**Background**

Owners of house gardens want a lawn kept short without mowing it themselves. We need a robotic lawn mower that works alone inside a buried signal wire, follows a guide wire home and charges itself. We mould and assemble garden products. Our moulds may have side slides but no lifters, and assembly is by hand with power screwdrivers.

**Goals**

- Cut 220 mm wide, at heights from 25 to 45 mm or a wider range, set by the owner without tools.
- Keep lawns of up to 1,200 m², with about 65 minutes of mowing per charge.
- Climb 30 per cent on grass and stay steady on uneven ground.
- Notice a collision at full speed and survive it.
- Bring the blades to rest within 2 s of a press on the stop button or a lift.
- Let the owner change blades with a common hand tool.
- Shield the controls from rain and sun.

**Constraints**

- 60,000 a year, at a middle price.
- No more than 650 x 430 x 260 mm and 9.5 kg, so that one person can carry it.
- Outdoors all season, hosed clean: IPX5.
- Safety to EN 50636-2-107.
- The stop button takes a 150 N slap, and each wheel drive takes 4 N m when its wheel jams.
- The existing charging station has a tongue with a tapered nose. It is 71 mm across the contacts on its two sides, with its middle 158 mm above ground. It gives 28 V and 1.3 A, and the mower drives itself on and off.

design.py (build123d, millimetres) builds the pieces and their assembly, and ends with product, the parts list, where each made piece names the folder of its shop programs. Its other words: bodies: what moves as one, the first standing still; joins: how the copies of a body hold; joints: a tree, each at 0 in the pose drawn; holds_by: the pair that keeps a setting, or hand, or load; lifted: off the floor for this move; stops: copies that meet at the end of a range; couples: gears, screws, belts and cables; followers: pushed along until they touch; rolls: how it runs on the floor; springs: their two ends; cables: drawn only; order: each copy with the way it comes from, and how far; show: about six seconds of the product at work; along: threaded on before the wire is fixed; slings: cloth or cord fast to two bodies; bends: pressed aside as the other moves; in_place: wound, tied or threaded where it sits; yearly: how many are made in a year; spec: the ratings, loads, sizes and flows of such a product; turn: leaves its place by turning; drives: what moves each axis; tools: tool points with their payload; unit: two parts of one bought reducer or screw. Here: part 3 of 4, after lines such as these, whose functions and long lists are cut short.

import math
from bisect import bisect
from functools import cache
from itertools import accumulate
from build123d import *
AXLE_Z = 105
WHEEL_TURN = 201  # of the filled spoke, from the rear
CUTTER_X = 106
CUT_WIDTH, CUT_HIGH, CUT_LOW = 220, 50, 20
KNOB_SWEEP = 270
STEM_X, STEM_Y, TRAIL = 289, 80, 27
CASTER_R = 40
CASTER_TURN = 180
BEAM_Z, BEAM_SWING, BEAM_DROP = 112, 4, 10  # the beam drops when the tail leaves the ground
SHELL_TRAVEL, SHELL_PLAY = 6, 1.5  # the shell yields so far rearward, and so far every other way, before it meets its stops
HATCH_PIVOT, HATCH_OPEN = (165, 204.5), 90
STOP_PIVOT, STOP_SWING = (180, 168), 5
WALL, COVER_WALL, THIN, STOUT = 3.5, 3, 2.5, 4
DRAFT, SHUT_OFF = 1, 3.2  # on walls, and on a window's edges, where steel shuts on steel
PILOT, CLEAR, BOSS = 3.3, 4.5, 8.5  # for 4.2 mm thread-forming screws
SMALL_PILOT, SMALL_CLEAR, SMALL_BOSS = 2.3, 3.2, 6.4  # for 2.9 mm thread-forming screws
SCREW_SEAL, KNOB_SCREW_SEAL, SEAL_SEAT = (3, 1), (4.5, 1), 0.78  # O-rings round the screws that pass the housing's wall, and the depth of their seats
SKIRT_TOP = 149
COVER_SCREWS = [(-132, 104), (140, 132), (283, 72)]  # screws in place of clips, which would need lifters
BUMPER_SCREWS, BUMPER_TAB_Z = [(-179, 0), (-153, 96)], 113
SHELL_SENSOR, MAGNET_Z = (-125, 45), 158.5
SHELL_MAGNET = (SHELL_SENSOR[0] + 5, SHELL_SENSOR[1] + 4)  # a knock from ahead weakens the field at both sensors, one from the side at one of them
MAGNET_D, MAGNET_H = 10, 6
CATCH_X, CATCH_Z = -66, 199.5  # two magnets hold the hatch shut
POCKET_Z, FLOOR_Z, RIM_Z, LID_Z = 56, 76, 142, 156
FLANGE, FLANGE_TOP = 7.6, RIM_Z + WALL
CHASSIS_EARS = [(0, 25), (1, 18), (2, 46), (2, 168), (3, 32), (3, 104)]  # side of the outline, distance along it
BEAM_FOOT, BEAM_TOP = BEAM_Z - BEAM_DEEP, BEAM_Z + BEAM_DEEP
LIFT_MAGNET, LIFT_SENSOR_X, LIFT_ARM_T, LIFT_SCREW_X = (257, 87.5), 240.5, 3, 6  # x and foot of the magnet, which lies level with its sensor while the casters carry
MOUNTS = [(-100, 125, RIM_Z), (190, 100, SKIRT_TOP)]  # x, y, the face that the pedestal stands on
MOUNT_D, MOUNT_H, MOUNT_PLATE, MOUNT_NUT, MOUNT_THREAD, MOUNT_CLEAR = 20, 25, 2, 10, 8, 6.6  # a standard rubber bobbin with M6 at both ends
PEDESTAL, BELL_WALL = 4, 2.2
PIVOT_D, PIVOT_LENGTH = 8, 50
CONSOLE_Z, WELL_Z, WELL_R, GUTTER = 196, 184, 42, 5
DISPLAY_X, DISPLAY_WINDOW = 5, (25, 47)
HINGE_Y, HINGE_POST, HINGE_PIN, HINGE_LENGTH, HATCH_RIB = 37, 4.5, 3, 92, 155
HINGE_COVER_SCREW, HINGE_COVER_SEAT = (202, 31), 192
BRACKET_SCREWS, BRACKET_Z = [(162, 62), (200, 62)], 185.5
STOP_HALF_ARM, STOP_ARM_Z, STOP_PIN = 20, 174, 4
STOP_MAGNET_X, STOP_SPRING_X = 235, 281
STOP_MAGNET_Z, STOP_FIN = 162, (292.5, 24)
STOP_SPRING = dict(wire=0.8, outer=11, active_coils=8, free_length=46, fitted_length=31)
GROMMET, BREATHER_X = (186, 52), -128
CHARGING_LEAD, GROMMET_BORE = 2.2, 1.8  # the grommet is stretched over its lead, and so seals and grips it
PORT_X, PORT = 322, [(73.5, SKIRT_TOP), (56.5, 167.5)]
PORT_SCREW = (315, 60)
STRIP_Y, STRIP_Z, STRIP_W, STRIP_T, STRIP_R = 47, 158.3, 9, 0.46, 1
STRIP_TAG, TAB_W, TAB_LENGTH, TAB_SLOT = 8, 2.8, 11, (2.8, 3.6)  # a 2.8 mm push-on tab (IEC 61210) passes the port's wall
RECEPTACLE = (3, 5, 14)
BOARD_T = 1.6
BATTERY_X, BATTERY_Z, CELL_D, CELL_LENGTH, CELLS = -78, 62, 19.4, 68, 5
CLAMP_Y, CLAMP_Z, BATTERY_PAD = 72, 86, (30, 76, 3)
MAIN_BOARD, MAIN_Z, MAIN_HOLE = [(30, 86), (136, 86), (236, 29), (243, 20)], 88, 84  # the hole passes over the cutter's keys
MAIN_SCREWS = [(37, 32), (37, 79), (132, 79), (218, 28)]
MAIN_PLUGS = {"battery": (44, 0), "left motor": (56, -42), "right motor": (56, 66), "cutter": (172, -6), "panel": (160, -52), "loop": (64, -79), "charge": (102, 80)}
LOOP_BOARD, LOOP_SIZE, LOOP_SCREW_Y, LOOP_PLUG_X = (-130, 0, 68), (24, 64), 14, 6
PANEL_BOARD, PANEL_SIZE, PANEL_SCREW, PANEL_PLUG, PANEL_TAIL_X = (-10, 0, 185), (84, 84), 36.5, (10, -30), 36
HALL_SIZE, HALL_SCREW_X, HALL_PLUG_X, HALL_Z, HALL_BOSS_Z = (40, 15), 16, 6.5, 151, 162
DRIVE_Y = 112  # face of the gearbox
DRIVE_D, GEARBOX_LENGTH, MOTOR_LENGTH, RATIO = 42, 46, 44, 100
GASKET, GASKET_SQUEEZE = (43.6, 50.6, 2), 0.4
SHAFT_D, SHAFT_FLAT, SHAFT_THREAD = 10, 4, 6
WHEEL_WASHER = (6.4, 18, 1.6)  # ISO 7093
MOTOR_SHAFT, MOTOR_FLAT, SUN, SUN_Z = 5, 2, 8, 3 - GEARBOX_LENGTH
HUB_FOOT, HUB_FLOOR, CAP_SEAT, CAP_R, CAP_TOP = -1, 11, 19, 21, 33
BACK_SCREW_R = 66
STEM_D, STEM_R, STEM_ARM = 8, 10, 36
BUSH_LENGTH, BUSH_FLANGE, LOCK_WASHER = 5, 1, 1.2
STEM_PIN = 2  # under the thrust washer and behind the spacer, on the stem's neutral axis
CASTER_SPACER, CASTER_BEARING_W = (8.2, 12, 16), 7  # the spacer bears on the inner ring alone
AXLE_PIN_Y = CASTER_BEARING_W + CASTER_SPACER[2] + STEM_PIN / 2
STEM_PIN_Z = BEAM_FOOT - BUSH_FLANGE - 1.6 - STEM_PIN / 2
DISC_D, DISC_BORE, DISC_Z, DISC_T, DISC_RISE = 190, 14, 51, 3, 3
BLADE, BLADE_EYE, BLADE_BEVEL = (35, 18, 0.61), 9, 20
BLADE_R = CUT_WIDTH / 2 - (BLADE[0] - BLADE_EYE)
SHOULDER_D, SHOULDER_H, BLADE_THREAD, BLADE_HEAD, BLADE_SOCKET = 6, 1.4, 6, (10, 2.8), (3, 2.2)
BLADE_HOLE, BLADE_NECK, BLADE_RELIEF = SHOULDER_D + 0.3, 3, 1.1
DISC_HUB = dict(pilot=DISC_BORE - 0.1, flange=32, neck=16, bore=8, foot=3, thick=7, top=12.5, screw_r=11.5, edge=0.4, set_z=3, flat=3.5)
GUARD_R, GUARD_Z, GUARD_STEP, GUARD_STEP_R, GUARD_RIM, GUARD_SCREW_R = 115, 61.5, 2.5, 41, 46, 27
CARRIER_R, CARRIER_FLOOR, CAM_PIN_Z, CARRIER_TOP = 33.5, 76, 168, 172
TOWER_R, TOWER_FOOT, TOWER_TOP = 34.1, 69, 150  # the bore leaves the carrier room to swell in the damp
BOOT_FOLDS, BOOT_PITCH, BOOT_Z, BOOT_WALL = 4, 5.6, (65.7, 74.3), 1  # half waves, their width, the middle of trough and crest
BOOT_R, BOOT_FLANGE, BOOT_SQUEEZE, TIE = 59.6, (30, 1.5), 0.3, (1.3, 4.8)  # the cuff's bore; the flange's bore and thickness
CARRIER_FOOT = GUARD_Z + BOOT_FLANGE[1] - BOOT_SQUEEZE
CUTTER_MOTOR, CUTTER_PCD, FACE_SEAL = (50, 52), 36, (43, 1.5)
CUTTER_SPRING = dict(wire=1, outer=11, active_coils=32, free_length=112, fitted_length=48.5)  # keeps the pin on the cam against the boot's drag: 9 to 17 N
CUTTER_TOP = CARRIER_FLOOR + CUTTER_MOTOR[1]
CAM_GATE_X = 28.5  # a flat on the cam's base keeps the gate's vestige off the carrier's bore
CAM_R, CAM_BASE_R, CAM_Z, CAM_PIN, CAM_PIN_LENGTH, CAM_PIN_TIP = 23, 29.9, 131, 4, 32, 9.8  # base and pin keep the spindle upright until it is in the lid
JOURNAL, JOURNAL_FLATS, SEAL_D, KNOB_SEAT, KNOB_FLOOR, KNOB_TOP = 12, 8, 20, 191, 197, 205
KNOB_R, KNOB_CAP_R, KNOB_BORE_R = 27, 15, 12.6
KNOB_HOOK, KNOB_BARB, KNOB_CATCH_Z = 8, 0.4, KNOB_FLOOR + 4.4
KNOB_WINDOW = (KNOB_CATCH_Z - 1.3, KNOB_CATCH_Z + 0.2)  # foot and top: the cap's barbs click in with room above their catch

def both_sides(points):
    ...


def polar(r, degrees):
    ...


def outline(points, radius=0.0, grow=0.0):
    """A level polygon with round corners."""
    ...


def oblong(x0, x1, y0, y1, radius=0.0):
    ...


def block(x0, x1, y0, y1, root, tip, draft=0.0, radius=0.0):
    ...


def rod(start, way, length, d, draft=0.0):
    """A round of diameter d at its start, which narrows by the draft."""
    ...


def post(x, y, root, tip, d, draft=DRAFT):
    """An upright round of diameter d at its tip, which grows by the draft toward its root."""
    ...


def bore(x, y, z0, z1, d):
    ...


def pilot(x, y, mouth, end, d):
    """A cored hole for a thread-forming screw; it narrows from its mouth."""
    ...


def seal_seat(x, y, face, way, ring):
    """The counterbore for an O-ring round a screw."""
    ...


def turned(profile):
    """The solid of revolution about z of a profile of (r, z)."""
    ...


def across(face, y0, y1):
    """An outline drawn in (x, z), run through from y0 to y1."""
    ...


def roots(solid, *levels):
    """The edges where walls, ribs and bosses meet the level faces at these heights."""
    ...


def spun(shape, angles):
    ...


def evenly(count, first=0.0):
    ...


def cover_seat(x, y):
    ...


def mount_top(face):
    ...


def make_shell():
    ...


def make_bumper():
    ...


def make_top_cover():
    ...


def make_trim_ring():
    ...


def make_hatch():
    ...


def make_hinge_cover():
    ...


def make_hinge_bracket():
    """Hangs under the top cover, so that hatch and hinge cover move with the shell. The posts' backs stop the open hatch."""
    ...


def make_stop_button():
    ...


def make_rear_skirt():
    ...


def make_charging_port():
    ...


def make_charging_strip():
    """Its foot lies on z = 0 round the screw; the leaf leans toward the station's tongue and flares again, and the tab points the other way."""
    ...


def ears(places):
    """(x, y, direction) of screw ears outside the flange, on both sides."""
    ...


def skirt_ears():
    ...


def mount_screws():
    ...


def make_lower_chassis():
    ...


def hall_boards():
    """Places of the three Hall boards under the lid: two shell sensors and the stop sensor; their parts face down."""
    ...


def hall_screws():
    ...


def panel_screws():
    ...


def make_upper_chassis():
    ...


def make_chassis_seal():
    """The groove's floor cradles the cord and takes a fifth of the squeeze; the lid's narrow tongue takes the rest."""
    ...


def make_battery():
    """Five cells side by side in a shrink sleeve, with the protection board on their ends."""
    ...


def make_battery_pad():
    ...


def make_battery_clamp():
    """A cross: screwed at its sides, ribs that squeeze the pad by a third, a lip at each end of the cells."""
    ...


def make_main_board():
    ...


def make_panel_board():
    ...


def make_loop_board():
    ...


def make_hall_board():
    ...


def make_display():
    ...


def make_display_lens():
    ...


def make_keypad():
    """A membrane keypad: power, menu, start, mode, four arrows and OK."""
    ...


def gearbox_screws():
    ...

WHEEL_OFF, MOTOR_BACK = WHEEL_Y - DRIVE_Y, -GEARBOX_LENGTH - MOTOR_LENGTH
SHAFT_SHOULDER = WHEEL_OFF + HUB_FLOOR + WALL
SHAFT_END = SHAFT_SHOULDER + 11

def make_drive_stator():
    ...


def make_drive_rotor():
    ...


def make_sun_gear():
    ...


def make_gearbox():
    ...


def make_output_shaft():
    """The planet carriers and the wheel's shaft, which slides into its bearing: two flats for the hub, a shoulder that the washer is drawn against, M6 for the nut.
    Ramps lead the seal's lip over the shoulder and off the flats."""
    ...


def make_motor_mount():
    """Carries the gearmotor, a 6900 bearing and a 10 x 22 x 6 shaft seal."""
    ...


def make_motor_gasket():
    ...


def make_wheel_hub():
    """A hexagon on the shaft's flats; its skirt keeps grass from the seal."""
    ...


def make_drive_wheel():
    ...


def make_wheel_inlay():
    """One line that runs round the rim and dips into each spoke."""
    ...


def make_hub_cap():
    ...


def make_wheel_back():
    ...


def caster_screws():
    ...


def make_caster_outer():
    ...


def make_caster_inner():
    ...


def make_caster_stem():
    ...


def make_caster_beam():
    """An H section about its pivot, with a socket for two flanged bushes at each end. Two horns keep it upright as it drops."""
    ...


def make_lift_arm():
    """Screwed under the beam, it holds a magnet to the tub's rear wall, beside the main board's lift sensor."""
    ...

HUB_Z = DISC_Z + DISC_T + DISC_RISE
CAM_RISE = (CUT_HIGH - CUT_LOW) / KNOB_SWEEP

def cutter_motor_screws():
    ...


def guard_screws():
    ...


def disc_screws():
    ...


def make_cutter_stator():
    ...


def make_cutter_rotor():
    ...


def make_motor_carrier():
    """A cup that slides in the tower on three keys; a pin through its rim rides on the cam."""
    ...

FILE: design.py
def make_height_cam():
    """A cup whose rim is a helix; a tall quadrant stops the pin at both ends."""
    pin = CAM_PIN / 2 + 0.05
    with BuildPart() as cam:
        add([post(0, 0, CAM_Z, CAM_Z + 3, 2 * CAM_BASE_R, 0), post(0, 0, CAM_Z, WELL_Z - STOUT - 0.5, 18, 0.6), post(0, 0, CAM_Z + 40, KNOB_FLOOR, JOURNAL, 0.55)])
        chamfer(cam.edges().group_by(Axis.Z)[-1], 0.8)
        # The helix touches the pin at its inner edge, where it is steepest
        touch = CAM_PIN_Z - CAM_PIN / 2 * math.hypot(1, math.degrees(CAM_RISE) / (CAM_R - 3))
        sections = []
        for angle in range(-KNOB_SWEEP - 15, 16, 15):
            top = touch + angle * CAM_RISE
            lean = (top - CAM_Z - 1) * math.tan(math.radians(0.7))
            sections.append(Wire.make_polygon([(*polar(r, angle), z) for r, z in ((CAM_R - 3 - lean, CAM_Z + 1), (CAM_R + lean, CAM_Z + 1), (CAM_R, top), (CAM_R - 3, top))]))
        add(Solid.make_loft(sections))
        tall = turned([(CAM_R - 3.8, CAM_Z + 1), (CAM_R + 0.8, CAM_Z + 1), (CAM_R + 0.3, CARRIER_TOP - 1), (CAM_R - 3.3, CARRIER_TOP - 1)])
        add(tall & block(pin - 0.08, 40, pin - 0.4, 40, CAM_Z, CARRIER_TOP, 0.6))
        fillet(roots(cam.part, CAM_Z + 3), 1)
        add(block(CAM_GATE_X, 40, -20, 20, CAM_Z, CAM_Z + 3), mode=Mode.SUBTRACT)
        add([post(0, 0, CAM_Z, CUTTER_TOP + CUTTER_SPRING["fitted_length"], CUTTER_SPRING["outer"] + 0.6, 0.6), post(0, 0, CAM_Z, KNOB_FLOOR - 15, 5.5, 0.55), pilot(0, 0, KNOB_FLOOR, KNOB_FLOOR - 12, PILOT)], mode=Mode.SUBTRACT)
        add([block(*sorted((s * JOURNAL_FLATS / 2, s * JOURNAL)), -8, 8, KNOB_FLOOR, KNOB_SEAT, 0.55) for s in (1, -1)] + [seal_seat(0, 0, KNOB_FLOOR, -1, KNOB_SCREW_SEAL)], mode=Mode.SUBTRACT)
    return cam.part


def knob_wings(depth):
    return block(depth - KNOB_R + 1, KNOB_R - 0.5 - depth, depth - 5, 5 - depth, WELL_Z + 3, KNOB_TOP - depth, 2, 4.6 - depth)


def knob_windows():
    """The cap's hooks catch in them, and a screwdriver frees them there."""
    half, (foot, top) = KNOB_HOOK / 2 + 0.1, KNOB_WINDOW
    window = block(-half, half, (foot - top) / 2, (top - foot) / 2, 0, 60, -DRAFT)
    return [Plane((0, side * (KNOB_BORE_R - 1.4), (foot + top) / 2), (1, 0, 0), (0, side, 0)).location * window for side in (1, -1)]


def make_height_knob():
    """Its skirt runs on an O-ring round the well's boss, which seals it and holds the setting."""
    foot, seal, floor = WELL_Z + 0.6, SEAL_D / 2 + 2.65, KNOB_FLOOR
    with BuildPart() as knob:
        add([turned([(0, foot), (KNOB_R, foot), (KNOB_R - 0.08, foot + 4.5), (17, foot + 7.5), (KNOB_CAP_R + 0.6, KNOB_TOP), (0, KNOB_TOP)]), knob_wings(0)])
        hollow = turned([(14.8, foot), (KNOB_R - THIN, foot), (KNOB_R - THIN - 0.1, foot + 2.6), (15, foot + 5.4)])
        add([hollow, knob_wings(THIN).cut(post(0, 0, 210, foot, 32.4)), turned([(0, foot), (seal + 0.4, foot), (seal, foot + 0.5), (seal - 0.14, floor), (8.6, floor), (8.5, KNOB_SEAT), (0, KNOB_SEAT)])], mode=Mode.SUBTRACT)
        socket = post(0, 0, KNOB_SEAT, floor, JOURNAL + 0.1, 0.55) & block(-JOURNAL_FLATS / 2 - 0.05, JOURNAL_FLATS / 2 + 0.05, -8, 8, floor, KNOB_SEAT, -0.55)
        add([socket, bore(0, 0, floor, KNOB_TOP, CLEAR), post(0, 0, KNOB_TOP, floor + 3, 2 * KNOB_BORE_R, 0.55), *knob_windows()], mode=Mode.SUBTRACT)
    return knob.part


def make_knob_cap():
    with BuildPart() as cap:
        with BuildSketch(Plane.XY.offset(KNOB_TOP)) as face:
            Circle(KNOB_CAP_R)
            with Locations((KNOB_R / 2 + 2, 0)):
                SlotOverall(KNOB_R - 7, 8)
            fillet([v for v in face.vertices() if abs(math.hypot(v.X, v.Y) - KNOB_CAP_R) < 0.01 and v.X > 0], 3)
        extrude(amount=THIN)
        fillet(cap.edges().group_by(Axis.Z)[-1], 0.8)
        r, z, barb = KNOB_BORE_R - 0.1, KNOB_CATCH_Z, KNOB_BORE_R + KNOB_BARB
        hook = turned([(r - 1, KNOB_TOP), (r - 0.9, z - 1.1), (r, z - 1.1), (barb, z - 0.25), (barb, z), (r, z), (r + 0.05, KNOB_TOP)])
        add(hook & block(-KNOB_HOOK / 2, KNOB_HOOK / 2, -20, 20, KNOB_TOP, z - 2, DRAFT))
    return cap.part


def boot_line():
    """The middle of the boot's wall, in (r, z), from the flange to the cuff's rim."""
    cuff, half = BOOT_R + BOOT_WALL / 2, BOOT_PITCH / 2
    r, sole = cuff - BOOT_FOLDS * BOOT_PITCH, GUARD_Z + BOOT_WALL / 2
    corners = [(BOOT_FLANGE[0], sole), (r, sole)]
    for k in range(BOOT_FOLDS):
        corners += [(r + step * BOOT_PITCH, BOOT_Z[1 - k % 2]) for step in (k, k + 1)]
    line = Wire.make_polygon([*corners, (cuff, FLOOR_Z)], close=False)
    return line.fillet_2d(half - 0.3, [v for v in line.vertices() if v.X > r - 1 and v.Y < FLOOR_Z])


def make_cutter_boot():
    """A flat bellows, closed at both ends: the guard squeezes its flange against the carrier, and its cuff is tied to the tub's collar. The folds unroll over the 30 mm of travel."""
    bore_r, thick = BOOT_FLANGE
    with BuildPart() as boot:
        with BuildSketch(Plane.XZ):
            sides = [boot_line().offset_2d(BOOT_WALL / 2, side=side, closed=False) for side in (Side.LEFT, Side.RIGHT)]
            ends = [Edge.make_line(p, min((sides[1] @ 0, sides[1] @ 1), key=lambda q: (q - p).length)) for p in (sides[0] @ 0, sides[0] @ 1)]
            add(Face(Wire([*sides[0].edges(), *sides[1].edges(), *ends])))
            add(oblong(bore_r, CARRIER_R, GUARD_Z, GUARD_Z + thick))
            add(oblong(BOOT_R, BOOT_R + 2 * BOOT_WALL, TOWER_FOOT, FLOOR_Z))
        revolve(axis=Axis.Z)
    return boot.part


def make_boot_tie():
    (thick, wide), r, z = TIE, BOOT_R + 2 * BOOT_WALL - BOOT_SQUEEZE, TOWER_FOOT + 0.5
    with BuildPart() as tie:
        add([bore(0, 0, z, z + wide, 2 * (r + thick)), block(-3.5, 3.5, r, r + 5.5, z - 1.4, z + wide + 1.4, 0, 0.8)])
        add(bore(0, 0, z - 2, z + wide + 2, 2 * r), mode=Mode.SUBTRACT)
    return tie.part


def make_disc_guard():
    """A roof that steps up clear of the disc, with a rim round its rear. A raised ring centres the boot's flange and limits its squeeze."""
    under, top = GUARD_Z - 3, GUARD_Z + GUARD_STEP
    roof = top - 3
    with BuildPart() as guard:
        step, ring = GUARD_STEP_R, BOOT_FLANGE[0] - 0.2
        add(turned([(23, under), (step + 1.5, under), (step + 4.5, roof), (GUARD_R + 1, roof), (GUARD_R + 0.9, top - 1.5), (GUARD_R - 1, top), (step + 3, top), (step, GUARD_Z), (ring, GUARD_Z), (ring - 0.1, CARRIER_FOOT), (23.1, CARRIER_FOOT)]))
        with BuildSketch(Plane.XZ):
            Polygon((GUARD_R - 2.4, roof), (GUARD_R - 0.6, GUARD_RIM), (GUARD_R + 2.4, GUARD_RIM), (GUARD_R + 1, roof), align=None)
        rim = revolve(axis=Axis.Z, mode=Mode.PRIVATE)
        add(rim & across(outline([(-45, roof + 1), (-20, GUARD_RIM - 1), (150, GUARD_RIM - 1), (150, roof + 1)]), -150, 150))
        add(spun(block(BOOT_R + 9, GUARD_R - 8, -1, 1, top, top + 4, DRAFT), evenly(8, 22.5)))
        add([bore(x, y, under, CARRIER_FOOT, SMALL_CLEAR) for x, y in guard_screws()], mode=Mode.SUBTRACT)
    return guard.part


def make_disc_hub():
    """A set screw holds it on the flat of the motor's 8 mm shaft; z = 0 is the face that the disc is screwed to."""
    h = DISC_HUB
    with BuildPart() as hub:
        with BuildSketch(Plane.XZ) as section:
            Polygon((h["bore"] / 2, -h["foot"]), (h["pilot"] / 2, -h["foot"]), (h["pilot"] / 2, 0), (h["flange"] / 2, 0), (h["flange"] / 2, h["thick"]), (h["neck"] / 2, h["thick"]), (h["neck"] / 2, h["top"]), (h["bore"] / 2, h["top"]), align=None)
            chamfer([v for v in section.vertices() if v.Y in (h["top"], -h["foot"]) and (v.X > h["bore"] or v.Y > 0) or v.X > h["neck"] / 2 + 1], h["edge"])
        revolve(axis=Axis.Z)
        with Locations(Plane.XY.offset(h["thick"])), PolarLocations(h["screw_r"], 3, 60):
            Hole(2, h["thick"])
        add(rod((0, 0, h["set_z"]), (1, 0, 0), h["flange"], 4), mode=Mode.SUBTRACT)
    return hub.part


def make_cutting_disc():
    top = DISC_Z + DISC_T
    with BuildPart() as disc:
        with BuildSketch(Plane.XZ):
            Polygon((DISC_BORE / 2, top), (16.5, top), (18, DISC_Z), (DISC_D / 2, DISC_Z), (DISC_D / 2 - 0.2, top + 2.5), (DISC_D / 2 - 2.4, top + 2.5), (DISC_D / 2 - 2.6, top), (20.5, top), (19, HUB_Z), (DISC_BORE / 2, HUB_Z), align=None)
        revolve(axis=Axis.Z)
        add([post(*polar(BLADE_R, a), top, DISC_Z + 6.5, 11) for a in evenly(3)] + spun(block(33, DISC_D / 2 - 2, -1, 1, top, top + 2), evenly(6, 30)))
        add([bore(*polar(BLADE_R, a), DISC_Z, DISC_Z + 7, 5) for a in evenly(3)] + [bore(x, y, top, HUB_Z, CLEAR) for x, y in disc_screws()], mode=Mode.SUBTRACT)
    return disc.part


def make_blade():
    """About its eye, lying on z = 0; both long edges are ground."""
    length, width, thick = BLADE
    bevel = thick / math.tan(math.radians(BLADE_BEVEL))
    with BuildPart() as blade:
        with BuildSketch(Plane.YZ.offset(-BLADE_EYE)):
            Polygon((-width / 2, 0), (width / 2, 0), (width / 2 - bevel, thick), (bevel - width / 2, thick), align=None)
        extrude(amount=length)
        Cylinder(BLADE_HOLE / 2, 4, mode=Mode.SUBTRACT)
    return blade.part


def make_blade_screw():
    """An M4 shoulder screw; z = 0 is the shoulder's seat, the thread points up."""
    d, high = BLADE_HEAD
    foot = -SHOULDER_H - high
    with BuildPart() as screw:
        add(turned([(0, foot), (d / 2 - 1, foot), (d / 2, foot + 1), (d / 2, -SHOULDER_H), (SHOULDER_D / 2, -SHOULDER_H), (SHOULDER_D / 2, 0), (BLADE_NECK / 2, 0), (BLADE_NECK / 2, BLADE_RELIEF), (2, BLADE_RELIEF), (2, BLADE_THREAD), (0, BLADE_THREAD)]))
        with BuildSketch(Plane.XY.offset(foot)):
            RegularPolygon(BLADE_SOCKET[0] / 2, 6, major_radius=False)
        extrude(amount=BLADE_SOCKET[1], mode=Mode.SUBTRACT)
    return screw.part


# ================================================================ Standard parts
def revolved(profile):
    with BuildPart() as part:
        with BuildSketch(Plane.XZ):
            Polygon(*profile, align=None)
        revolve(axis=Axis.Z)
    return part.part


def pan_screw(d, length, head, high, point=0.0):
    tip = [(0, -length), (0.1 * d if point else 0.38 * d, -length), (d / 2, -length + (point or 0.12 * d))]
    with BuildPart() as screw:
        add(revolved([*tip, (d / 2, 0), (head / 2, 0), (head / 2, 0.5 * high), (0.32 * head, high), (0, high)]))
        with BuildSketch(Plane.XY.offset(high)):
            RegularPolygon(0.23 * head, 6)
        extrude(amount=-0.55 * high, mode=Mode.SUBTRACT)
    return screw.part


def set_screw(d, length):
    with BuildPart() as screw:
        add(revolved([(0, -length), (0.38 * d, -length), (d / 2, 0.12 * d - length), (d / 2, 0), (0, 0)]))
        with BuildSketch():
            RegularPolygon(d / 4, 6, major_radius=False)
        extrude(amount=-0.6 * d, mode=Mode.SUBTRACT)
    return screw.part


def tapping(d, length):
    return pan_screw(d, length, 1.9 * d, 0.83 * d, 0.8 * d)


def tube(inner, outer, length):
    return revolved([(inner / 2, 0), (outer / 2, 0), (outer / 2, length), (inner / 2, length)])


def puck(d, high):
    return revolved([(0, 0), (d / 2, 0), (d / 2, high), (0, high)])


def dowel(d, length):
    return revolved([(0, 0), (0.4 * d, 0), (d / 2, 0.1 * d), (d / 2, length - 0.1 * d), (0.4 * d, length), (0, length)])


def plug(bore_d, shank, head, length, high):
    """A flanged bush or plug: its flange lies on z = 0, its shank points down."""
    return revolved([(bore_d / 2, -length), (shank / 2 - 0.3, -length), (shank / 2, 0.4 - length), (shank / 2, 0), (head / 2, 0), (head / 2, high), (bore_d / 2, high)])


def make_lock_nut():
    with BuildPart() as nut:
        with BuildSketch():
            RegularPolygon(5, 6, major_radius=False)
        extrude(amount=5.2)
        add(bore(0, 0, 5.2, 7, 9.4))
        add(bore(0, 0, 0, 8, SHAFT_THREAD), mode=Mode.SUBTRACT)
    return nut.part


def o_ring(inner, cord):
    with BuildPart() as ring:
        Torus((inner + cord) / 2, cord / 2)
    return ring.part


def outer_ring(inner, outer, wide):
    """A ball bearing's outer ring, with the balls and the seals, which lie back from its faces."""
    r, lip = inner / 2, outer / 2 - 1.5
    return revolved([(r, 0.3), (lip, 0.3), (lip, 0), (outer / 2, 0), (outer / 2, wide), (lip, wide), (lip, wide - 0.3), (r, wide - 0.3)])


def make_shell_mount():
    """The bobbin's rubber, between its two cores."""
    nut, top = MOUNT_NUT / 2, MOUNT_H - MOUNT_PLATE
    return revolved([(0, MOUNT_THREAD + 1), (nut, MOUNT_THREAD + 1), (nut, MOUNT_PLATE), (MOUNT_D / 2, MOUNT_PLATE), (MOUNT_D / 2, top), (nut, top), (nut, MOUNT_H - MOUNT_THREAD - 1), (0, MOUNT_H - MOUNT_THREAD - 1)])


def make_mount_core():
    """The steel plate with a blind M6 nut that is bonded into each end of the bobbin."""
    nut = MOUNT_NUT / 2
    return revolved([(3, 0), (MOUNT_D / 2, 0), (MOUNT_D / 2, MOUNT_PLATE), (nut, MOUNT_PLATE), (nut, MOUNT_THREAD + 1), (0, MOUNT_THREAD + 1), (0, MOUNT_THREAD), (3, MOUNT_THREAD)])


def make_receptacle():
    """An insulated push-on receptacle; its mouth lies on z = 0."""
    with BuildPart() as receptacle:
        Box(*RECEPTACLE, align=(Align.CENTER, Align.CENTER, Align.MAX))
        Box(STRIP_T - 0.02, TAB_W + 0.05, TAB_LENGTH - THIN, align=(Align.CENTER, Align.CENTER, Align.MAX), mode=Mode.SUBTRACT)
    return receptacle.part


def make_grommet():
    return revolved([(GROMMET_BORE / 2, 1.5), (4.5, 1.5), (4.5, 0), (3.15, 0), (3.15, -STOUT), (3.7, -STOUT), (2.6, -STOUT - 2.2), (GROMMET_BORE / 2, -STOUT - 2.2)])


def coil(spring):
    return tube(spring["outer"] - 2 * spring["wire"], spring["outer"], spring["fitted_length"])


def make_cutter_spring():
    return coil(CUTTER_SPRING)


def make_stop_spring():
    return coil(STOP_SPRING)


# ================================================================ Assembly
def facing(point, way=(0, 0, 1), x=None):
    return Location(Plane(tuple(point), x_dir=x, z_dir=way))


def from_below(x, y, z):
    return Location((x, y, z), (180, 0, 0))


SIDES = (-1, 1)  # left, right
HERE = Location()
DRIVES = [facing((0, side * DRIVE_Y, AXLE_Z), (0, side, 0), (1, 0, 0)) for side in SIDES]
WHEELS = [drive * Pos(0, 0, WHEEL_OFF) * Rot(0, 0, WHEEL_TURN) for drive in DRIVES]
STEMS = [Location((STEM_X, side * STEM_Y, 0), (0, 0, CASTER_TURN)) for side in SIDES]
CASTERS = [stem * facing((TRAIL, 0, CASTER_R), (0, -1, 0), (1, 0, 0)) * Rot(0, 0, 60) for stem in STEMS]
CUTTER = Pos(CUTTER_X, 0, 0)
BLADES = [CUTTER * Rot(0, 0, a) * Pos(BLADE_R, 0, 0) for a in evenly(3)]
STRIPS = [facing((PORT_X + THIN, side * STRIP_Y, STRIP_Z), (1, 0, 0), (0, -side, 0)) for side in SIDES]
MOUNT_ENDS = [*(Pos(x, y, z + PEDESTAL) for x, y, z in both_sides(MOUNTS)), *(from_below(x, y, mount_top(z)) for x, y, z in both_sides(MOUNTS))]  # four lower, four upper
FLIP = Rot(180, 0, 0)

if __name__ == "__main__":
    wheel, inlay, hub_cap, wheel_back, wheel_hub = make_drive_wheel(), make_wheel_inlay(), make_hub_cap(), make_wheel_back(), make_wheel_hub()
    stator, rotor, gearbox, shaft, motor_mount, gasket = make_drive_stator(), make_drive_rotor(), make_gearbox(), make_output_shaft(), make_motor_mount(), make_motor_gasket()
    caster_outer, caster_inner, stem, shell_mount, strip, hall_board = make_caster_outer(), make_caster_inner(), make_caster_stem(), make_shell_mount(), make_charging_strip(), make_hall_board()
    blade, blade_screw, nut, washer, insert = make_blade(), make_blade_screw(), make_lock_nut(), tube(8.4, 16, 1.6), plug(4, 5, 5, 5.9, 0.1)
    screw_13, screw_16, screw_19, small_9, small_13 = tapping(4.2, 13), tapping(4.2, 16), tapping(4.2, 19), tapping(2.9, 9.5), tapping(2.9, 13)
    screw_seal, mount_core, receptacle, spacer = o_ring(*SCREW_SEAL), make_mount_core(), make_receptacle(), tube(*CASTER_SPACER)
    m3, m4, m6, sun = pan_screw(3, 10, 5.6, 2.4), pan_screw(4, 10, 7.6, 2.2), pan_screw(6, 10, 10.5, 3.3), make_sun_gear()
    axle_outer, axle_inner, shaft_seal = outer_ring(14.4, 22, 6), tube(10, 13.8, 6), tube(10, 22.2, 6)
    caster_race, caster_core = outer_ring(13.1, 22, CASTER_BEARING_W), tube(8, 12.5, CASTER_BEARING_W)
    bush, lock_washer, grommet = plug(STEM_D + 0.08, STEM_D + 2.04, 15, BUSH_LENGTH, BUSH_FLANGE), tube(STEM_D - 0.09, 15, LOCK_WASHER), make_grommet()
    magnet, stem_pin, wheel_washer = puck(MAGNET_D, MAGNET_H), tube(1.2, STEM_PIN + 0.06, 14), tube(*WHEEL_WASHER)
    assembly = Compound(children=[
        HERE * make_lower_chassis(),  # Lower chassis-1
        HERE * make_upper_chassis(),  # Upper chassis-1
        HERE * make_chassis_seal(),  # Chassis seal-1
        *[Pos(x, y, FLANGE_TOP) * screw_16 for x, y, _ in ears(CHASSIS_EARS)],  # Chassis screw
        Pos(BREATHER_X, 0, LID_Z) * puck(12.7, 0.4),  # Breather-1
        *[from_below(x, y, LID_Z - STOUT) * grommet for x, y in both_sides([GROMMET])],  # Grommet
        HERE * make_shell(),  # Shell-1
        HERE * make_top_cover(),  # Top cover-1
        HERE * make_trim_ring(),  # Trim ring-1
        HERE * make_bumper(),  # Bumper-1
        *[from_below(x, y, cover_seat(x, y) - COVER_WALL) * screw_13 for x, y in both_sides(COVER_SCREWS)],  # Cover screw
        *[from_below(x, y, BUMPER_TAB_Z - 3.21) * screw_16 for x, y in both_sides(BUMPER_SCREWS)],  # Bumper screw
        *[Pos(x, y, z + PEDESTAL) * shell_mount for x, y, z in both_sides(MOUNTS)],  # Shell mount
        *[end * mount_core for end in MOUNT_ENDS],  # Mount core
        *[end * from_below(0, 0, -COVER_WALL) * m6 for end in MOUNT_ENDS],  # Mount screw
        *[Pos(x, y, MAGNET_Z) * magnet for x, y in both_sides([SHELL_MAGNET])],  # Magnet
        Pos(STOP_MAGNET_X, 0, STOP_MAGNET_Z) * magnet,  # Magnet-3
        Pos(CATCH_X, 0, CATCH_Z) * magnet,  # Magnet-4
        Pos(CATCH_X, 0, CONSOLE_Z - WALL - MAGNET_H) * magnet,  # Magnet-5
        Pos(LIFT_MAGNET[0], 0, LIFT_MAGNET[1]) * magnet,  # Magnet-6
        HERE * make_hinge_bracket(),  # Hinge bracket-1
        *[from_below(x, y, BRACKET_Z - COVER_WALL) * screw_13 for x, y in both_sides(BRACKET_SCREWS)],  # Bracket screw
        HERE * make_hatch(),  # Hatch-1
        facing((HATCH_PIVOT[0], -HINGE_LENGTH / 2, HATCH_PIVOT[1]), (0, 1, 0)) * dowel(HINGE_PIN, HINGE_LENGTH),  # Hinge pin-1
        HERE * make_hinge_cover(),  # Hinge cover-1
        *[from_below(x, y, HINGE_COVER_SEAT - 3) * small_13 for x, y in both_sides([HINGE_COVER_SCREW])],  # Hinge cover screw
        HERE * make_stop_button(),  # Stop button-1
        facing((STOP_PIVOT[0], -25, STOP_PIVOT[1]), (0, 1, 0)) * dowel(STOP_PIN, 50),  # Stop pin-1
        Pos(STOP_SPRING_X, 0, FLANGE_TOP) * make_stop_spring(),  # Stop spring-1
        HERE * make_rear_skirt(),  # Rear skirt-1
        *[Pos(x, y, SKIRT_TOP) * screw_19 for x, y, _ in skirt_ears()],  # Skirt screw

        HERE * make_charging_port(),  # Charging port-1
        *[Pos(x, y, SKIRT_TOP + THIN) * screw_13 for x, y in both_sides([PORT_SCREW])],  # Port screw
        *[place * strip for place in STRIPS],  # Charging strip
        *[place * Pos(0, 0, STRIP_T) * small_9 for place in STRIPS],  # Strip screw
        *[place * Pos(-STRIP_TAG, 0, -THIN - 0.3) * receptacle for place in STRIPS],  # Charging receptacle
        Pos(BATTERY_X, 0, BATTERY_Z) * make_battery(),  # Battery-1
        Pos(BATTERY_X, 0, BATTERY_Z + CELL_D) * make_battery_pad(),  # Battery pad-1
        Pos(BATTERY_X, 0, 0) * make_battery_clamp(),  # Battery clamp-1
        *[Pos(BATTERY_X, side * CLAMP_Y, CLAMP_Z + 7) * screw_13 for side in SIDES],  # Clamp screw
        Pos(0, 0, MAIN_Z) * make_main_board(),  # Main board-1
        *[Pos(x, y, MAIN_Z + BOARD_T) * small_9 for x, y in both_sides(MAIN_SCREWS)],  # Main board screw
        Pos(*LOOP_BOARD) * make_loop_board(),  # Loop board-1
        *[Pos(*LOOP_BOARD) * Pos(0, side * LOOP_SCREW_Y, BOARD_T) * small_9 for side in SIDES],  # Loop board screw
        from_below(*PANEL_BOARD) * make_panel_board(),  # Panel board-1
        *[from_below(x, y, PANEL_BOARD[2] - BOARD_T) * small_9 for x, y in panel_screws()],  # Panel screw
        *[place * hall_board for place in hall_boards()],  # Hall board
        *[from_below(*p) * small_9 for p in hall_screws()],  # Hall screw
        Pos(DISPLAY_X, 0, PANEL_BOARD[2]) * make_display(),  # Display-1
        Pos(DISPLAY_X, 0, CONSOLE_Z) * make_display_lens(),  # Display lens-1
        Pos(0, 0, CONSOLE_Z) * make_keypad(),  # Keypad-1
        *[drive * stator for drive in DRIVES],  # Drive stator
        *[drive * rotor for drive in DRIVES],  # Drive rotor
        *[drive * Pos(0, 0, SUN_Z) * sun for drive in DRIVES],  # Sun gear
        *[drive * gearbox for drive in DRIVES],  # Gearbox
        *[drive * Rot(0, 0, WHEEL_TURN) * shaft for drive in DRIVES],  # Output shaft
        *[drive * motor_mount for drive in DRIVES],  # Motor mount
        *[drive * Pos(0, 0, -GASKET[2]) * gasket for drive in DRIVES],  # Motor gasket
        *[drive * Pos(x, y, SEAL_SEAT / 2) * screw_seal for drive in DRIVES for x, y in gearbox_screws()],  # Gearbox O-ring
        *[drive * Pos(x, y, STOUT) * m3 for drive in DRIVES for x, y in gearbox_screws()],  # Gearbox screw
        *[drive * Pos(x, y, STOUT) * screw_16 for drive in DRIVES for x, y in mount_screws()],  # Drive screw
        *[drive * Pos(0, 0, STOUT + 1) * axle_outer for drive in DRIVES],  # Axle bearing outer
        *[drive * Pos(0, 0, STOUT + 1) * axle_inner for drive in DRIVES],  # Axle bearing inner
        *[drive * Pos(0, 0, STOUT + 7.4) * shaft_seal for drive in DRIVES],  # Shaft seal
        *[place * wheel_hub for place in WHEELS],  # Wheel hub
        *[place * wheel for place in WHEELS],  # Drive wheel
        *[place * inlay for place in WHEELS],  # Wheel inlay
        *[place * wheel_back for place in WHEELS],  # Wheel back
        *[place * from_below(*polar(BACK_SCREW_R, a), 0) * small_13 for place in WHEELS for a in evenly(3)],  # Wheel back screw
        *[place * Pos(0, 0, HUB_FLOOR + WALL) * wheel_washer for place in WHEELS],  # Wheel washer
        *[place * Pos(0, 0, HUB_FLOOR + WALL + WHEEL_WASHER[2]) * nut for place in WHEELS],  # Wheel nut
        *[place * hub_cap for place in WHEELS],  # Hub cap
        Pos(STEM_X, 0, BEAM_Z) * make_caster_beam(),  # Caster beam-1
        facing((STEM_X - PIVOT_LENGTH / 2, 0, BEAM_Z), (1, 0, 0)) * dowel(PIVOT_D, PIVOT_LENGTH),  # Beam pin-1
        HERE * make_lift_arm(),  # Lift arm-1
        *[from_below(STEM_X + x, 0, BEAM_FOOT - LIFT_ARM_T) * small_9 for x in (-LIFT_SCREW_X, LIFT_SCREW_X)],  # Lift arm screw
        *[place * Pos(0, 0, BEAM_TOP) * bush for place in STEMS],  # Upper bush
        *[place * from_below(0, 0, BEAM_FOOT) * bush for place in STEMS],  # Lower bush
        *[place * stem for place in STEMS],  # Caster stem
        *[place * facing((0, -7, STEM_PIN_Z), (0, 1, 0)) * stem_pin for place in STEMS],  # Stem pin
        *[place * facing((TRAIL - 7, AXLE_PIN_Y, CASTER_R), (1, 0, 0)) * stem_pin for place in STEMS],  # Axle pin
        *[place * Pos(0, 0, -CASTER_BEARING_W - CASTER_SPACER[2]) * spacer for place in CASTERS],  # Caster spacer
        *[place * Pos(0, 0, STEM_PIN_Z + STEM_PIN / 2) * washer for place in STEMS],  # Thrust washer
        *[place * Pos(0, 0, BEAM_TOP + BUSH_FLANGE + 0.3) * lock_washer for place in STEMS],  # Stem retainer
        *[place * Pos(0, 0, CASTER_BEARING_W) * washer for place in CASTERS],  # Caster washer
        *[place * Pos(0, 0, CASTER_BEARING_W + 1.6) * lock_washer for place in CASTERS],  # Caster retainer
        *[place * caster_outer for place in CASTERS],  # Caster outer
        *[place * FLIP * caster_inner for place in CASTERS],  # Caster inner
        *[place * Pos(0, 0, z) * caster_race for place in CASTERS for z in (-CASTER_BEARING_W, 0)],  # Caster bearing outer
        *[place * Pos(0, 0, z) * caster_core for place in CASTERS for z in (-CASTER_BEARING_W, 0)],  # Caster bearing inner
        *[place * from_below(x, y, -3) * small_13 for place in CASTERS for x, y in caster_screws()],  # Caster screw
        CUTTER * make_motor_carrier(),  # Motor carrier-1
        CUTTER * make_cutter_stator(),  # Cutter stator-1
        CUTTER * make_cutter_rotor(),  # Cutter rotor-1
        *[CUTTER * from_below(x, y, CARRIER_FLOOR - STOUT) * m4 for x, y in cutter_motor_screws()],  # Cutter motor screw
        CUTTER * Pos(0, 0, CARRIER_FLOOR - 0.27 * FACE_SEAL[1]) * o_ring(*FACE_SEAL),  # Motor O-ring-1
        CUTTER * Pos(0, 0, CUTTER_TOP) * make_cutter_spring(),  # Cutter spring-1
        CUTTER * facing((CAM_PIN_TIP, 0, CAM_PIN_Z), (1, 0, 0)) * dowel(CAM_PIN, CAM_PIN_LENGTH),  # Cam pin-1
        CUTTER * make_height_cam(),  # Height cam-1
        CUTTER * make_height_knob(),  # Height knob-1
        CUTTER * Pos(0, 0, KNOB_FLOOR - SEAL_SEAT / 2) * o_ring(*KNOB_SCREW_SEAL),  # Spindle O-ring-1
        CUTTER * Pos(0, 0, KNOB_FLOOR + 3) * screw_13,  # Knob screw-1
        CUTTER * make_knob_cap(),  # Knob cap-1
        CUTTER * Pos(0, 0, WELL_Z + 3) * o_ring(SEAL_D, 3),  # Knob O-ring-1
        CUTTER * make_cutter_boot(),  # Cutter boot-1
        CUTTER * make_boot_tie(),  # Boot tie-1
        CUTTER * make_disc_guard(),  # Disc guard-1
        *[CUTTER * from_below(x, y, GUARD_Z - 3) * small_13 for x, y in guard_screws()],  # Guard screw
        CUTTER * Pos(0, 0, HUB_Z) * make_disc_hub(),  # Disc hub-1
        CUTTER * facing((DISC_HUB["flat"] + 12, 0, HUB_Z + DISC_HUB["set_z"]), (1, 0, 0)) * set_screw(4, 12),  # Hub set screw-1
        CUTTER * make_cutting_disc(),  # Cutting disc-1
        *[CUTTER * from_below(x, y, DISC_Z + DISC_T) * m4 for x, y in disc_screws()],  # Disc screw
        *[place * from_below(0, 0, DISC_Z + 0.1) * insert for place in BLADES],  # Blade insert
        *[place * Pos(0, 0, DISC_Z - SHOULDER_H + 0.1) * blade for place in BLADES],  # Blade
        *[place * Pos(0, 0, DISC_Z) * blade_screw for place in BLADES],  # Blade screw
    ])


# ================================================================ Product
def made(name, material, finish, **more):
    return {name: {"folder": name.lower().replace(" ", "_"), "material": material, "finish": finish, **more}}


def bought(what, *names, **more):
    return {name: {"bought": what, **more} for name in names}


def copies(name, *numbers):
    return [f"{name}-{n}" for n in numbers]


def every(name, count):
    return copies(name, *range(1, count + 1))


def share(name, each, k):
    """The copies that belong to side k."""
    return copies(name, *range(each * (k - 1) + 1, each * k + 1))


def put(names, way=None, travel=30):
    return {"put": [names] if isinstance(names, str) else names, **({"from": list(way), "travel": travel} if way else {})}


def group(name, *steps):
    return {"group": name, "steps": list(steps)}


def tapped(d, pitch, places, z0, z1):
    return [{"male": False, "d": d, "pitch": pitch, "from": [x, y, z0], "to": [x, y, z1]} for x, y in places]


def lead(d, colour, *points):
    """A cable through (point, direction) pairs on the chassis, or (body, point, direction)."""
    return {"d": d, "finish": colour, "through": [[*(["chassis"] if len(p) == 2 else []), *p] for p in points]}


def socket(name):
    """The last stretch of a cable, straight down into its plug on the main board."""
    return (*MAIN_PLUGS[name], MAIN_Z + BOARD_T), DOWN


def panel_socket(x, y):
    """A cable's end at a plug under the panel board."""
    return PANEL_BOARD[0] + x, -y, PANEL_BOARD[2] - BOARD_T


def sensor_plug(x, y):
    return (x, y + HALL_PLUG_X, HALL_Z - BOARD_T), DOWN


UP, DOWN, FORE, AFT = (0, 0, 1), (0, 0, -1), (-1, 0, 0), (1, 0, 0)
GEARMOTOR = "gearmotor 42 mm: brushless motor 18 V 15 W 3500 rpm 4 ohm with Hall sensors, on a three-stage planetary gearbox 100:1"
BOBBIN = "rubber bobbin mount 20 x 25, M6 female at both ends, 45 Shore A"
CUTTER_UNIT = "brushless motor 50 mm 18 V 30 W 2500 rpm 2 ohm with Hall sensors, two ball bearings and shaft seal"
CASTER_BEARING = "sealed ball bearing 608-2RS, 8 x 22 x 7"
DARK, BLACK, TURQUOISE, ORANGE = "#37383a plastic", "#242526 plastic", "#10c3cc plastic", "#ff6412 plastic"
STAINLESS = dict(finish="stainless steel", material="stainless steel 303")
NAMED_SIDES = list(zip((1, 2), SIDES, ("left", "right")))


def drive_steps(k, side, name):
    """The mount lies face down while it takes the O-rings and the gearmotor; bearing and seal follow over the shaft."""
    out, back = (0, side, 0), (0, -side, 0)
    return [group(f"{name} drive", put(f"Motor mount-{k}"), put(share("Gearbox O-ring", 4, k), back),
                  put([f"{part}-{k}" for part in ("Gearbox", "Output shaft", "Sun gear", "Drive stator", "Drive rotor")], back, 70), put(share("Gearbox screw", 4, k), out),
                  put([f"Axle bearing outer-{k}", f"Axle bearing inner-{k}"], out, 60), put(f"Shaft seal-{k}", out, 55), put(f"Motor gasket-{k}", back, 100)),
            put(f"@{name} drive", out, 110), put(share("Drive screw", 4, k), out)]


def wheel_steps(k, side, name):
    out, back = (0, side, 0), (0, -side, 0)
    return [group(f"{name} wheel", put(f"Drive wheel-{k}"), put(f"Wheel inlay-{k}", out), put(f"Wheel back-{k}", back), put(share("Wheel back screw", 3, k), back)),
            put(f"Wheel hub-{k}", out, 55), put(f"@{name} wheel", out, 45), put(f"Wheel washer-{k}", out), put(f"Wheel nut-{k}", out), put(f"Hub cap-{k}", out)]


def caster_steps(k, side, name):
    """The stem takes its retainer before its wheel, while an anvil still reaches its bend from below."""
    out = tuple(round(v) for v in Plane(CASTERS[k - 1]).z_dir)
    back = tuple(-v for v in out)
    bearings = [put([f"Caster bearing outer-{n}", f"Caster bearing inner-{n}"], out) for n in (2 * k - 1, 2 * k)]
    return [group(f"{name} stem", put(f"Caster stem-{k}"), put(f"Stem pin-{k}", (0, 1, 0), 16), put(f"Axle pin-{k}", FORE, 16), put(f"Thrust washer-{k}", UP, 45)),
            put(f"@{name} stem", DOWN, 50), put(f"Stem retainer-{k}", UP, 12), put(f"Caster spacer-{k}", out, 40),
            put(f"Caster inner-{k}", out, 45), *bearings, put(f"Caster washer-{k}", out), put(f"Caster retainer-{k}", out), put(f"Caster outer-{k}", out), put(share("Caster screw", 3, k), back, 35)]


product = {
    "name": "Robotic lawn mower, 220 mm cut",
    "yearly": 60000,
    "pieces": {
        **made("Shell", "ASA", "#5f6163 plastic"), **made("Top cover", "ASA", "#a3a4a6 plastic"), **made("Trim ring", "ASA", TURQUOISE), **made("Bumper", "PP", "#434446 plastic"),
        **made("Hatch", "ASA", "#58595b plastic"), **made("Hinge cover", "ASA", "#58595b plastic"), **made("Stop button", "ASA", ORANGE), **made("Rear skirt", "PP", DARK),
        **made("Charging port", "ASA", BLACK), **made("Charging strip", "phosphor bronze", "nickel", flexible=True), **made("Hinge bracket", "PA6-GF30", BLACK), **made("Lift arm", "PA6-GF30", BLACK),
        **made("Lower chassis", "PP-GF30", BLACK), **made("Upper chassis", "ABS", DARK), **made("Battery clamp", "PP-GF30", BLACK), **made("Display lens", "PC", "clear"),
        **made("Main board", "FR4", "green plastic"), **made("Panel board", "FR4", "green plastic"), **made("Loop board", "FR4", "green plastic"), **made("Hall board", "FR4", "green plastic"),
        **made("Motor mount", "PA6-GF30", BLACK), **made("Motor gasket", "rubber EPDM", "black rubber"), **made("Wheel hub", "PA6-GF30", BLACK),
        **made("Drive wheel", "PP-GF30", DARK), **made("Wheel inlay", "ASA", TURQUOISE), **made("Wheel back", "PP-GF30", "#77797c plastic"), **made("Hub cap", "PP", DARK),
        **made("Caster outer", "PP-GF30", "#434446 plastic"), **made("Caster inner", "PP-GF30", "#434446 plastic"), **made("Caster stem", "structural steel S355", "zinc steel"), **made("Caster beam", "PP-GF30", BLACK),
        **made("Motor carrier", "PA6-GF30", BLACK), **made("Height cam", "acetal (POM)", "white plastic"), **made("Height knob", "ASA", DARK), **made("Knob cap", "PP", ORANGE),
        **made("Cutter boot", "rubber EPDM", "black rubber"), **made("Disc guard", "PP", BLACK), **made("Cutting disc", "PP-GF30", BLACK), **made("Blade", "stainless steel 420", "stainless steel"),
        **made("Disc hub", "aluminium 6061-T6", "aluminium", threads=[*tapped(4, 0.7, disc_screws(), 0, DISC_HUB["thick"]),
                                                                        {"male": False, "d": 4, "pitch": 0.7, "from": [DISC_HUB["flange"] / 2, 0, DISC_HUB["set_z"]], "to": [DISC_HUB["bore"] / 2, 0, DISC_HUB["set_z"]]}]),
        **made("Blade screw", "bolt steel 23MnB4", "zinc steel", threads=[{"male": True, "d": 4, "pitch": 0.7, "from": [0, 0, BLADE_RELIEF], "to": [0, 0, BLADE_THREAD]}]),
        **made("Stop spring", "stainless steel 304", "stainless steel"), **made("Cutter spring", "stainless steel 304", "stainless steel"),
        **bought(GEARMOTOR, "Drive stator", finish="zinc steel", material="steel", grams=235), **bought(GEARMOTOR, "Drive rotor", finish="steel", material="steel", grams=73),
        **bought(GEARMOTOR, "Gearbox", finish="blackened steel", material="steel", grams=150, threads=tapped(3, 0.5, gearbox_screws(), 0, -7)),
        **bought(GEARMOTOR, "Sun gear", finish="steel", material="steel", grams=2),
        **bought(GEARMOTOR, "Output shaft", finish="steel", material="steel", grams=140, threads=[{"male": True, "d": SHAFT_THREAD, "pitch": 1, "from": [0, 0, SHAFT_SHOULDER], "to": [0, 0, SHAFT_END]}]),
        **bought(CUTTER_UNIT, "Cutter stator", finish="zinc steel", material="steel", grams=370, threads=tapped(4, 0.7, cutter_motor_screws(), CARRIER_FLOOR, CARRIER_FLOOR + 7.5)),
        **bought(CUTTER_UNIT, "Cutter rotor", finish="steel", material="steel", grams=130),
        **bought(BOBBIN, "Shell mount", finish="black rubber", material="rubber NR", grams=6),
        **bought(BOBBIN, "Mount core", finish="zinc steel", material="steel", grams=7.4, threads=tapped(6, 1, [(0, 0)], 0, MOUNT_THREAD)),
        **bought("insulated push-on receptacle 2.8 x 0.5, tinned brass", "Charging receptacle", finish="black plastic", material="brass", grams=0.6),
        **bought("aluminium spacer 8.2 x 12 x 16", "Caster spacer", finish="aluminium", material="aluminium", grams=2.6),
        **bought("lithium-ion battery pack 18 V 2.0 Ah, five 18650 cells, with protection board and thermistor", "Battery", finish="#2848c8 plastic", grams=270),
        **bought("LCD module 2.1 inch 128 x 64, 3.3 V, with backlight", "Display", finish="#7f8fe0 plastic", material="glass", grams=18),
        **bought("self-adhesive membrane keypad, nine keys, with flat tail", "Keypad", finish="#70747a plastic", material="PET", grams=12),
        **bought("closed-cell EPDM sponge sealing cord 4 mm, soft, with a skin, joined to a ring", "Chassis seal", finish="black rubber", material="foam", grams=7),
        **bought("self-adhesive membrane vent 12.7 mm on a polyester backing", "Breather", finish="white plastic", material="PET", grams=0.1),
        **bought("self-adhesive foam pad 30 x 76 x 3", "Battery pad", finish="black rubber", material="foam", grams=1),
        **bought(f"rubber sealing grommet for a 6 mm hole in a 4 mm wall, bore {GROMMET_BORE}", "Grommet", finish="black rubber", material="rubber EPDM", grams=0.3),
        **bought("radial shaft seal 10 x 22 x 6 NBR", "Shaft seal", finish="black rubber", material="rubber NBR", grams=3),
        **bought("flanged polymer plain bush 8 x 10 x 6", "Upper bush", "Lower bush", finish="#8a8a80 plastic", material="PA6", grams=0.6),
        **bought("stainless push-on lock washer for 8 mm shaft", "Stem retainer", "Caster retainer", finish="stainless steel", material="stainless spring steel 301", grams=0.5),
        **bought("cable tie 4.8 x 500", "Boot tie", finish="black plastic", material="PA6", grams=3),
        **bought("BEARING 6900", "Axle bearing outer", "Axle bearing inner"),
        **bought(CASTER_BEARING, "Caster bearing outer", finish="steel", material="steel", grams=8), **bought(CASTER_BEARING, "Caster bearing inner", finish="steel", material="steel", grams=3.8),
        **bought("TAPPING 4.2x13", "Cover screw", "Port screw", "Clamp screw", "Knob screw", "Bracket screw"), **bought("TAPPING 4.2x16", "Chassis screw", "Bumper screw", "Drive screw"),
        **bought("TAPPING 4.2x19", "Skirt screw"), **bought("TAPPING 2.9x9.5", "Strip screw", "Main board screw", "Loop board screw", "Panel screw", "Hall screw", "Lift arm screw"),
        **bought("TAPPING 2.9x13", "Hinge cover screw", "Wheel back screw", "Caster screw", "Guard screw"),
        # The machine screws and the blade screws have a patch of thread lock, and all screws in the wet are stainless or zinc plated
        **bought("ISO7380 M6x10", "Mount screw"), **bought("ISO7045 M3x10", "Gearbox screw"), **bought("ISO7380 M4x10", "Cutter motor screw", "Disc screw"), **bought("ISO4026 M4x12", "Hub set screw"),
        **bought("large washer ISO 7093 for M6, 6.4 x 18 x 1.6", "Wheel washer", finish="zinc steel", material="steel", grams=2.8),
        **bought("ISO7040 M6", "Wheel nut"), **bought("ISO7089 M8", "Thrust washer", "Caster washer"), **bought("ORING 3x1", "Gearbox O-ring"), **bought("ORING 4.5x1", "Spindle O-ring"),
        # The magnets are N35 with a marked north pole, and all are glued in with that pole down
        **bought("INSERT M4x6", "Blade insert"), **bought("MAGNET 10x6", "Magnet"), **bought("ORING 20x3", "Knob O-ring"), **bought("ORING 43x1.5", "Motor O-ring"),
        # Knurls and grooves, which bite into the mouldings, are drawn plain
        **bought("stainless hinge pin 3 x 92, knurled at one end", "Hinge pin", **STAINLESS, grams=5.1), **bought("stainless hinge pin 4 x 50, knurled at one end", "Stop pin", **STAINLESS, grams=4.9),
        **bought("half-length grooved pin ISO 8741 4 x 32", "Cam pin", **STAINLESS, grams=3.2), **bought("centre-grooved pin ISO 8742 8 x 50", "Beam pin", **STAINLESS, grams=19.7),
        **bought("slotted spring pin ISO 8752 2 x 14", "Stem pin", "Axle pin", finish="stainless steel", material="stainless spring steel 301", grams=0.2),
    },
    "bodies": {
        "chassis": ["Lower chassis-1"],
        "shell": ["Shell-1", "Top cover-1", "Trim ring-1", "Bumper-1", "Hinge bracket-1", "Hinge pin-1", "Hinge cover-1", *every("Magnet", 2), *every("Cover screw", 6), *every("Bumper screw", 3),
                  *every("Bracket screw", 4), *every("Hinge cover screw", 2), *share("Mount core", 4, 2), *share("Mount screw", 4, 2)],
        **{f"{name} wheel": [*(f"{part}-{k}" for part in ("Output shaft", "Axle bearing inner", "Wheel hub", "Drive wheel", "Wheel inlay", "Wheel back", "Wheel washer", "Wheel nut", "Hub cap")), *share("Wheel back screw", 3, k)] for k, _, name in NAMED_SIDES},
        **{f"{name} rotor": [f"Drive rotor-{k}", f"Sun gear-{k}"] for k, _, name in NAMED_SIDES},
        "beam": ["Caster beam-1", "Beam pin-1", "Lift arm-1", "Magnet-6", *every("Lift arm screw", 2), *every("Upper bush", 2), *every("Lower bush", 2)],
        **{f"{name} stem": [*(f"{part}-{k}" for part in ("Caster stem", "Stem pin", "Thrust washer", "Stem retainer", "Axle pin", "Caster spacer", "Caster washer", "Caster retainer")), *share("Caster bearing inner", 2, k)] for k, _, name in NAMED_SIDES},
        **{f"{name} caster": [f"Caster outer-{k}", f"Caster inner-{k}", *share("Caster bearing outer", 2, k), *share("Caster screw", 3, k)] for k, _, name in NAMED_SIDES},
        "knob": ["Height cam-1", "Height knob-1", "Spindle O-ring-1", "Knob screw-1", "Knob cap-1"],
        "carrier": ["Motor carrier-1", "Cutter stator-1", "Motor O-ring-1", "Cam pin-1", "Disc guard-1", *every("Cutter motor screw", 3), *every("Guard screw", 6)],
        "disc": ["Cutter rotor-1", "Disc hub-1", "Hub set screw-1", "Cutting disc-1", *every("Disc screw", 3), *every("Blade insert", 3), *every("Blade screw", 3)],
        **{f"blade {k}": [f"Blade-{k}"] for k in (1, 2, 3)},
        "hatch": ["Hatch-1", "Magnet-4"],
        "stop lever": ["Stop button-1", "Magnet-3"],
    },
    "joins": [
        *([pin, seat, "press"] for pin, seat in (("Hinge pin-1", "Hinge bracket-1"), ("Stop pin-1", "Upper chassis-1"), ("Beam pin-1", "Caster beam-1"), ("Cam pin-1", "Motor carrier-1"))),
        *([f"{a}-{k}", f"{b}-{k}", "press"] for k in (1, 2) for a, b in (("Axle bearing outer", "Motor mount"), ("Shaft seal", "Motor mount"), ("Charging receptacle", "Charging strip"))),
        *([f"{part}-{k}", f"Caster stem-{k}", "press"] for k in (1, 2) for part in ("Stem pin", "Axle pin", "Stem retainer", "Caster retainer")),
        *([bush, "Caster beam-1", "press"] for bush in (*every("Upper bush", 2), *every("Lower bush", 2))),
        *([ring, f"{half}-{k}", "press"] for k in (1, 2) for ring, half in zip(share("Caster bearing outer", 2, k), ("Caster inner", "Caster outer"))),
        *([insert, "Cutting disc-1", "press"] for insert in every("Blade insert", 3)),  # knurled, and melted in
        ["Cutter boot-1", "Lower chassis-1", "press"], ["Knob O-ring-1", "Upper chassis-1", "press"],  # stretched over their seats
        ["Boot tie-1", "Cutter boot-1", "clamp"],
        ["Trim ring-1", "Top cover-1", "press"], *([f"Wheel inlay-{k}", f"Drive wheel-{k}", "press"] for k in (1, 2)),  # the pegs' tails are then heat-staked
        *([f"Hub cap-{k}", f"Drive wheel-{k}", "snap"] for k in (1, 2)),
        ["Knob cap-1", "Height knob-1", "snap"], *([grommet, "Upper chassis-1", "snap"] for grommet in every("Grommet", 2)),
        *([magnet, seat, "glue"] for magnet, seat in zip(every("Magnet", 6), ("Shell-1", "Shell-1", "Stop button-1", "Hatch-1", "Upper chassis-1", "Lift arm-1"))),
        *([sticker, "Upper chassis-1", "glue"] for sticker in ("Keypad-1", "Display lens-1", "Breather-1")), ["Battery pad-1", "Battery-1", "glue"],
        ["Display-1", "Panel board-1", "solder"],
    ],
    "joints": [
        *({"name": f"{name} {part}", "type": "hinge", "on": "chassis", "moves": f"{name} {part}", "at": [0, side * y, AXLE_Z], "axis": [0, -1, 0]}
          for _, side, name in NAMED_SIDES for part, y in (("wheel", DRIVE_Y), ("rotor", DRIVE_Y - GEARBOX_LENGTH - MOTOR_LENGTH / 2))),
        {"name": "beam", "type": "turn-slide", "on": "chassis", "moves": "beam", "at": [STEM_X, 0, BEAM_Z], "axis": [0, 0, 1], "about": [1, 0, 0],
         "range": {"slide": [-BEAM_DROP, 0], "turn": [-BEAM_SWING, BEAM_SWING]}, "holds_by": "load", "lifted": True},
        {"name": "shell", "type": "slide", "on": "chassis", "moves": "shell", "at": [MOUNTS[0][0], MOUNTS[0][1], mount_top(MOUNTS[0][2])], "axis": [1, 0, 0], "range": [-SHELL_PLAY, SHELL_TRAVEL]},
        *({"name": f"{name} swivel", "type": "hinge", "on": "beam", "moves": f"{name} stem", "at": [STEM_X, side * STEM_Y, BEAM_Z], "axis": [0, 0, 1]} for _, side, name in NAMED_SIDES),
        *({"name": f"{name} caster", "type": "hinge", "on": f"{name} stem", "moves": f"{name} caster", "at": [round(v, 3) for v in CASTERS[k - 1].position], "axis": [0, -1, 0]} for k, _, name in NAMED_SIDES),
        {"name": "height knob", "type": "hinge", "on": "chassis", "moves": "knob", "at": [CUTTER_X, 0, WELL_Z + 4], "axis": [0, 0, 1], "range": [0, KNOB_SWEEP], "holds_by": ["Knob O-ring-1", "Height knob-1"]},
        {"name": "cutting height", "type": "slide", "on": "chassis", "moves": "carrier", "at": [CUTTER_X, 0, AXLE_Z], "axis": [0, 0, 1], "range": [CUT_LOW - CUT_HIGH, 0]},
        {"name": "disc", "type": "hinge", "on": "carrier", "moves": "disc", "at": [CUTTER_X, 0, CARRIER_FLOOR + 20], "axis": [0, 0, 1]},
        *({"name": f"blade {k}", "type": "hinge", "on": "disc", "moves": f"blade {k}", "at": [round(place.position.X, 3), round(place.position.Y, 3), CUT_HIGH], "axis": [0, 0, 1]} for k, place in enumerate(BLADES, 1)),
        {"name": "hatch", "type": "hinge", "on": "shell", "moves": "hatch", "at": [HATCH_PIVOT[0], 0, HATCH_PIVOT[1]], "axis": [0, 1, 0], "range": [0, HATCH_OPEN], "holds_by": "hand"},  # shut, two magnets hold it through the console's wall
        {"name": "stop", "type": "hinge", "on": "chassis", "moves": "stop lever", "at": [STOP_PIVOT[0], 0, STOP_PIVOT[1]], "axis": [0, 1, 0], "range": [0, STOP_SWING]},
    ],
    "stops": [
        *({"joint": "beam.turn", "at": at, "between": ["Caster beam-1", "Upper chassis-1"]} for at in (-BEAM_SWING, BEAM_SWING)),
        {"joint": "beam.slide", "at": 0, "between": ["Beam pin-1", "Upper chassis-1"]}, {"joint": "beam.slide", "at": -BEAM_DROP, "between": ["Caster beam-1", "Lower chassis-1"]},
        *({"joint": "shell", "at": at, "between": ["Shell-1", "Lower chassis-1"]} for at in (-SHELL_PLAY, SHELL_TRAVEL)),
        *({"joint": "height knob", "at": at, "between": ["Height cam-1", "Cam pin-1"]} for at in (0, KNOB_SWEEP)),
        *({"joint": "cutting height", "at": at, "between": ["Motor carrier-1", half]} for at, half in ((0, "Upper chassis-1"), (CUT_LOW - CUT_HIGH, "Lower chassis-1"))),
        *({"joint": "hatch", "at": at, "between": ["Hatch-1", rest]} for at, rest in ((0, "Trim ring-1"), (HATCH_OPEN, "Hinge bracket-1"))),
        *({"joint": "stop", "at": at, "between": ["Stop button-1", "Upper chassis-1"]} for at in (0, STOP_SWING)),
    ],
    "couples": [{"follows": f"{name} rotor", "drive": f"{name} wheel", "ratio": RATIO, "between": [f"Sun gear-{k}", f"Output shaft-{k}"], "unit": True} for k, _, name in NAMED_SIDES],
    "followers": [{"joint": "cutting height", "between": ["Cam pin-1", "Height cam-1"], "toward": -1}],
    "springs": [{"copy": "Stop spring-1", "from": ["chassis", [STOP_SPRING_X, 0, FLANGE_TOP]], "to": ["stop lever", [STOP_SPRING_X, 0, FLANGE_TOP + STOP_SPRING["fitted_length"]]]},
                {"copy": "Cutter spring-1", "from": ["carrier", [CUTTER_X, 0, CUTTER_TOP]], "to": ["knob", [CUTTER_X, 0, CUTTER_TOP + CUTTER_SPRING["fitted_length"]]]}],
    "bends": [[f"Shell mount-{k}", f"Mount core-{k + 4}"] for k in (1, 2, 3, 4)],
    "slings": [["Cutter boot-1", "chassis", "carrier"]],
    "rolls": {"along": [-1, 0, 0], "wheels": [[f"{name} {joint}", f"{piece}-{k}"] for k, _, name in NAMED_SIDES for joint, piece in (("wheel", "Drive wheel"), ("caster", "Caster outer"))]},
    "drives": [*({"joint": f"{name} wheel", "by": [f"Drive stator-{k}", f"Drive rotor-{k}"], "rated": 2.5, "peak": 4, "speed": 210} for k, _, name in NAMED_SIDES),
               {"joint": "disc", "by": ["Cutter stator-1", "Cutter rotor-1"], "rated": 0.1, "peak": 0.15, "speed": 15000}],
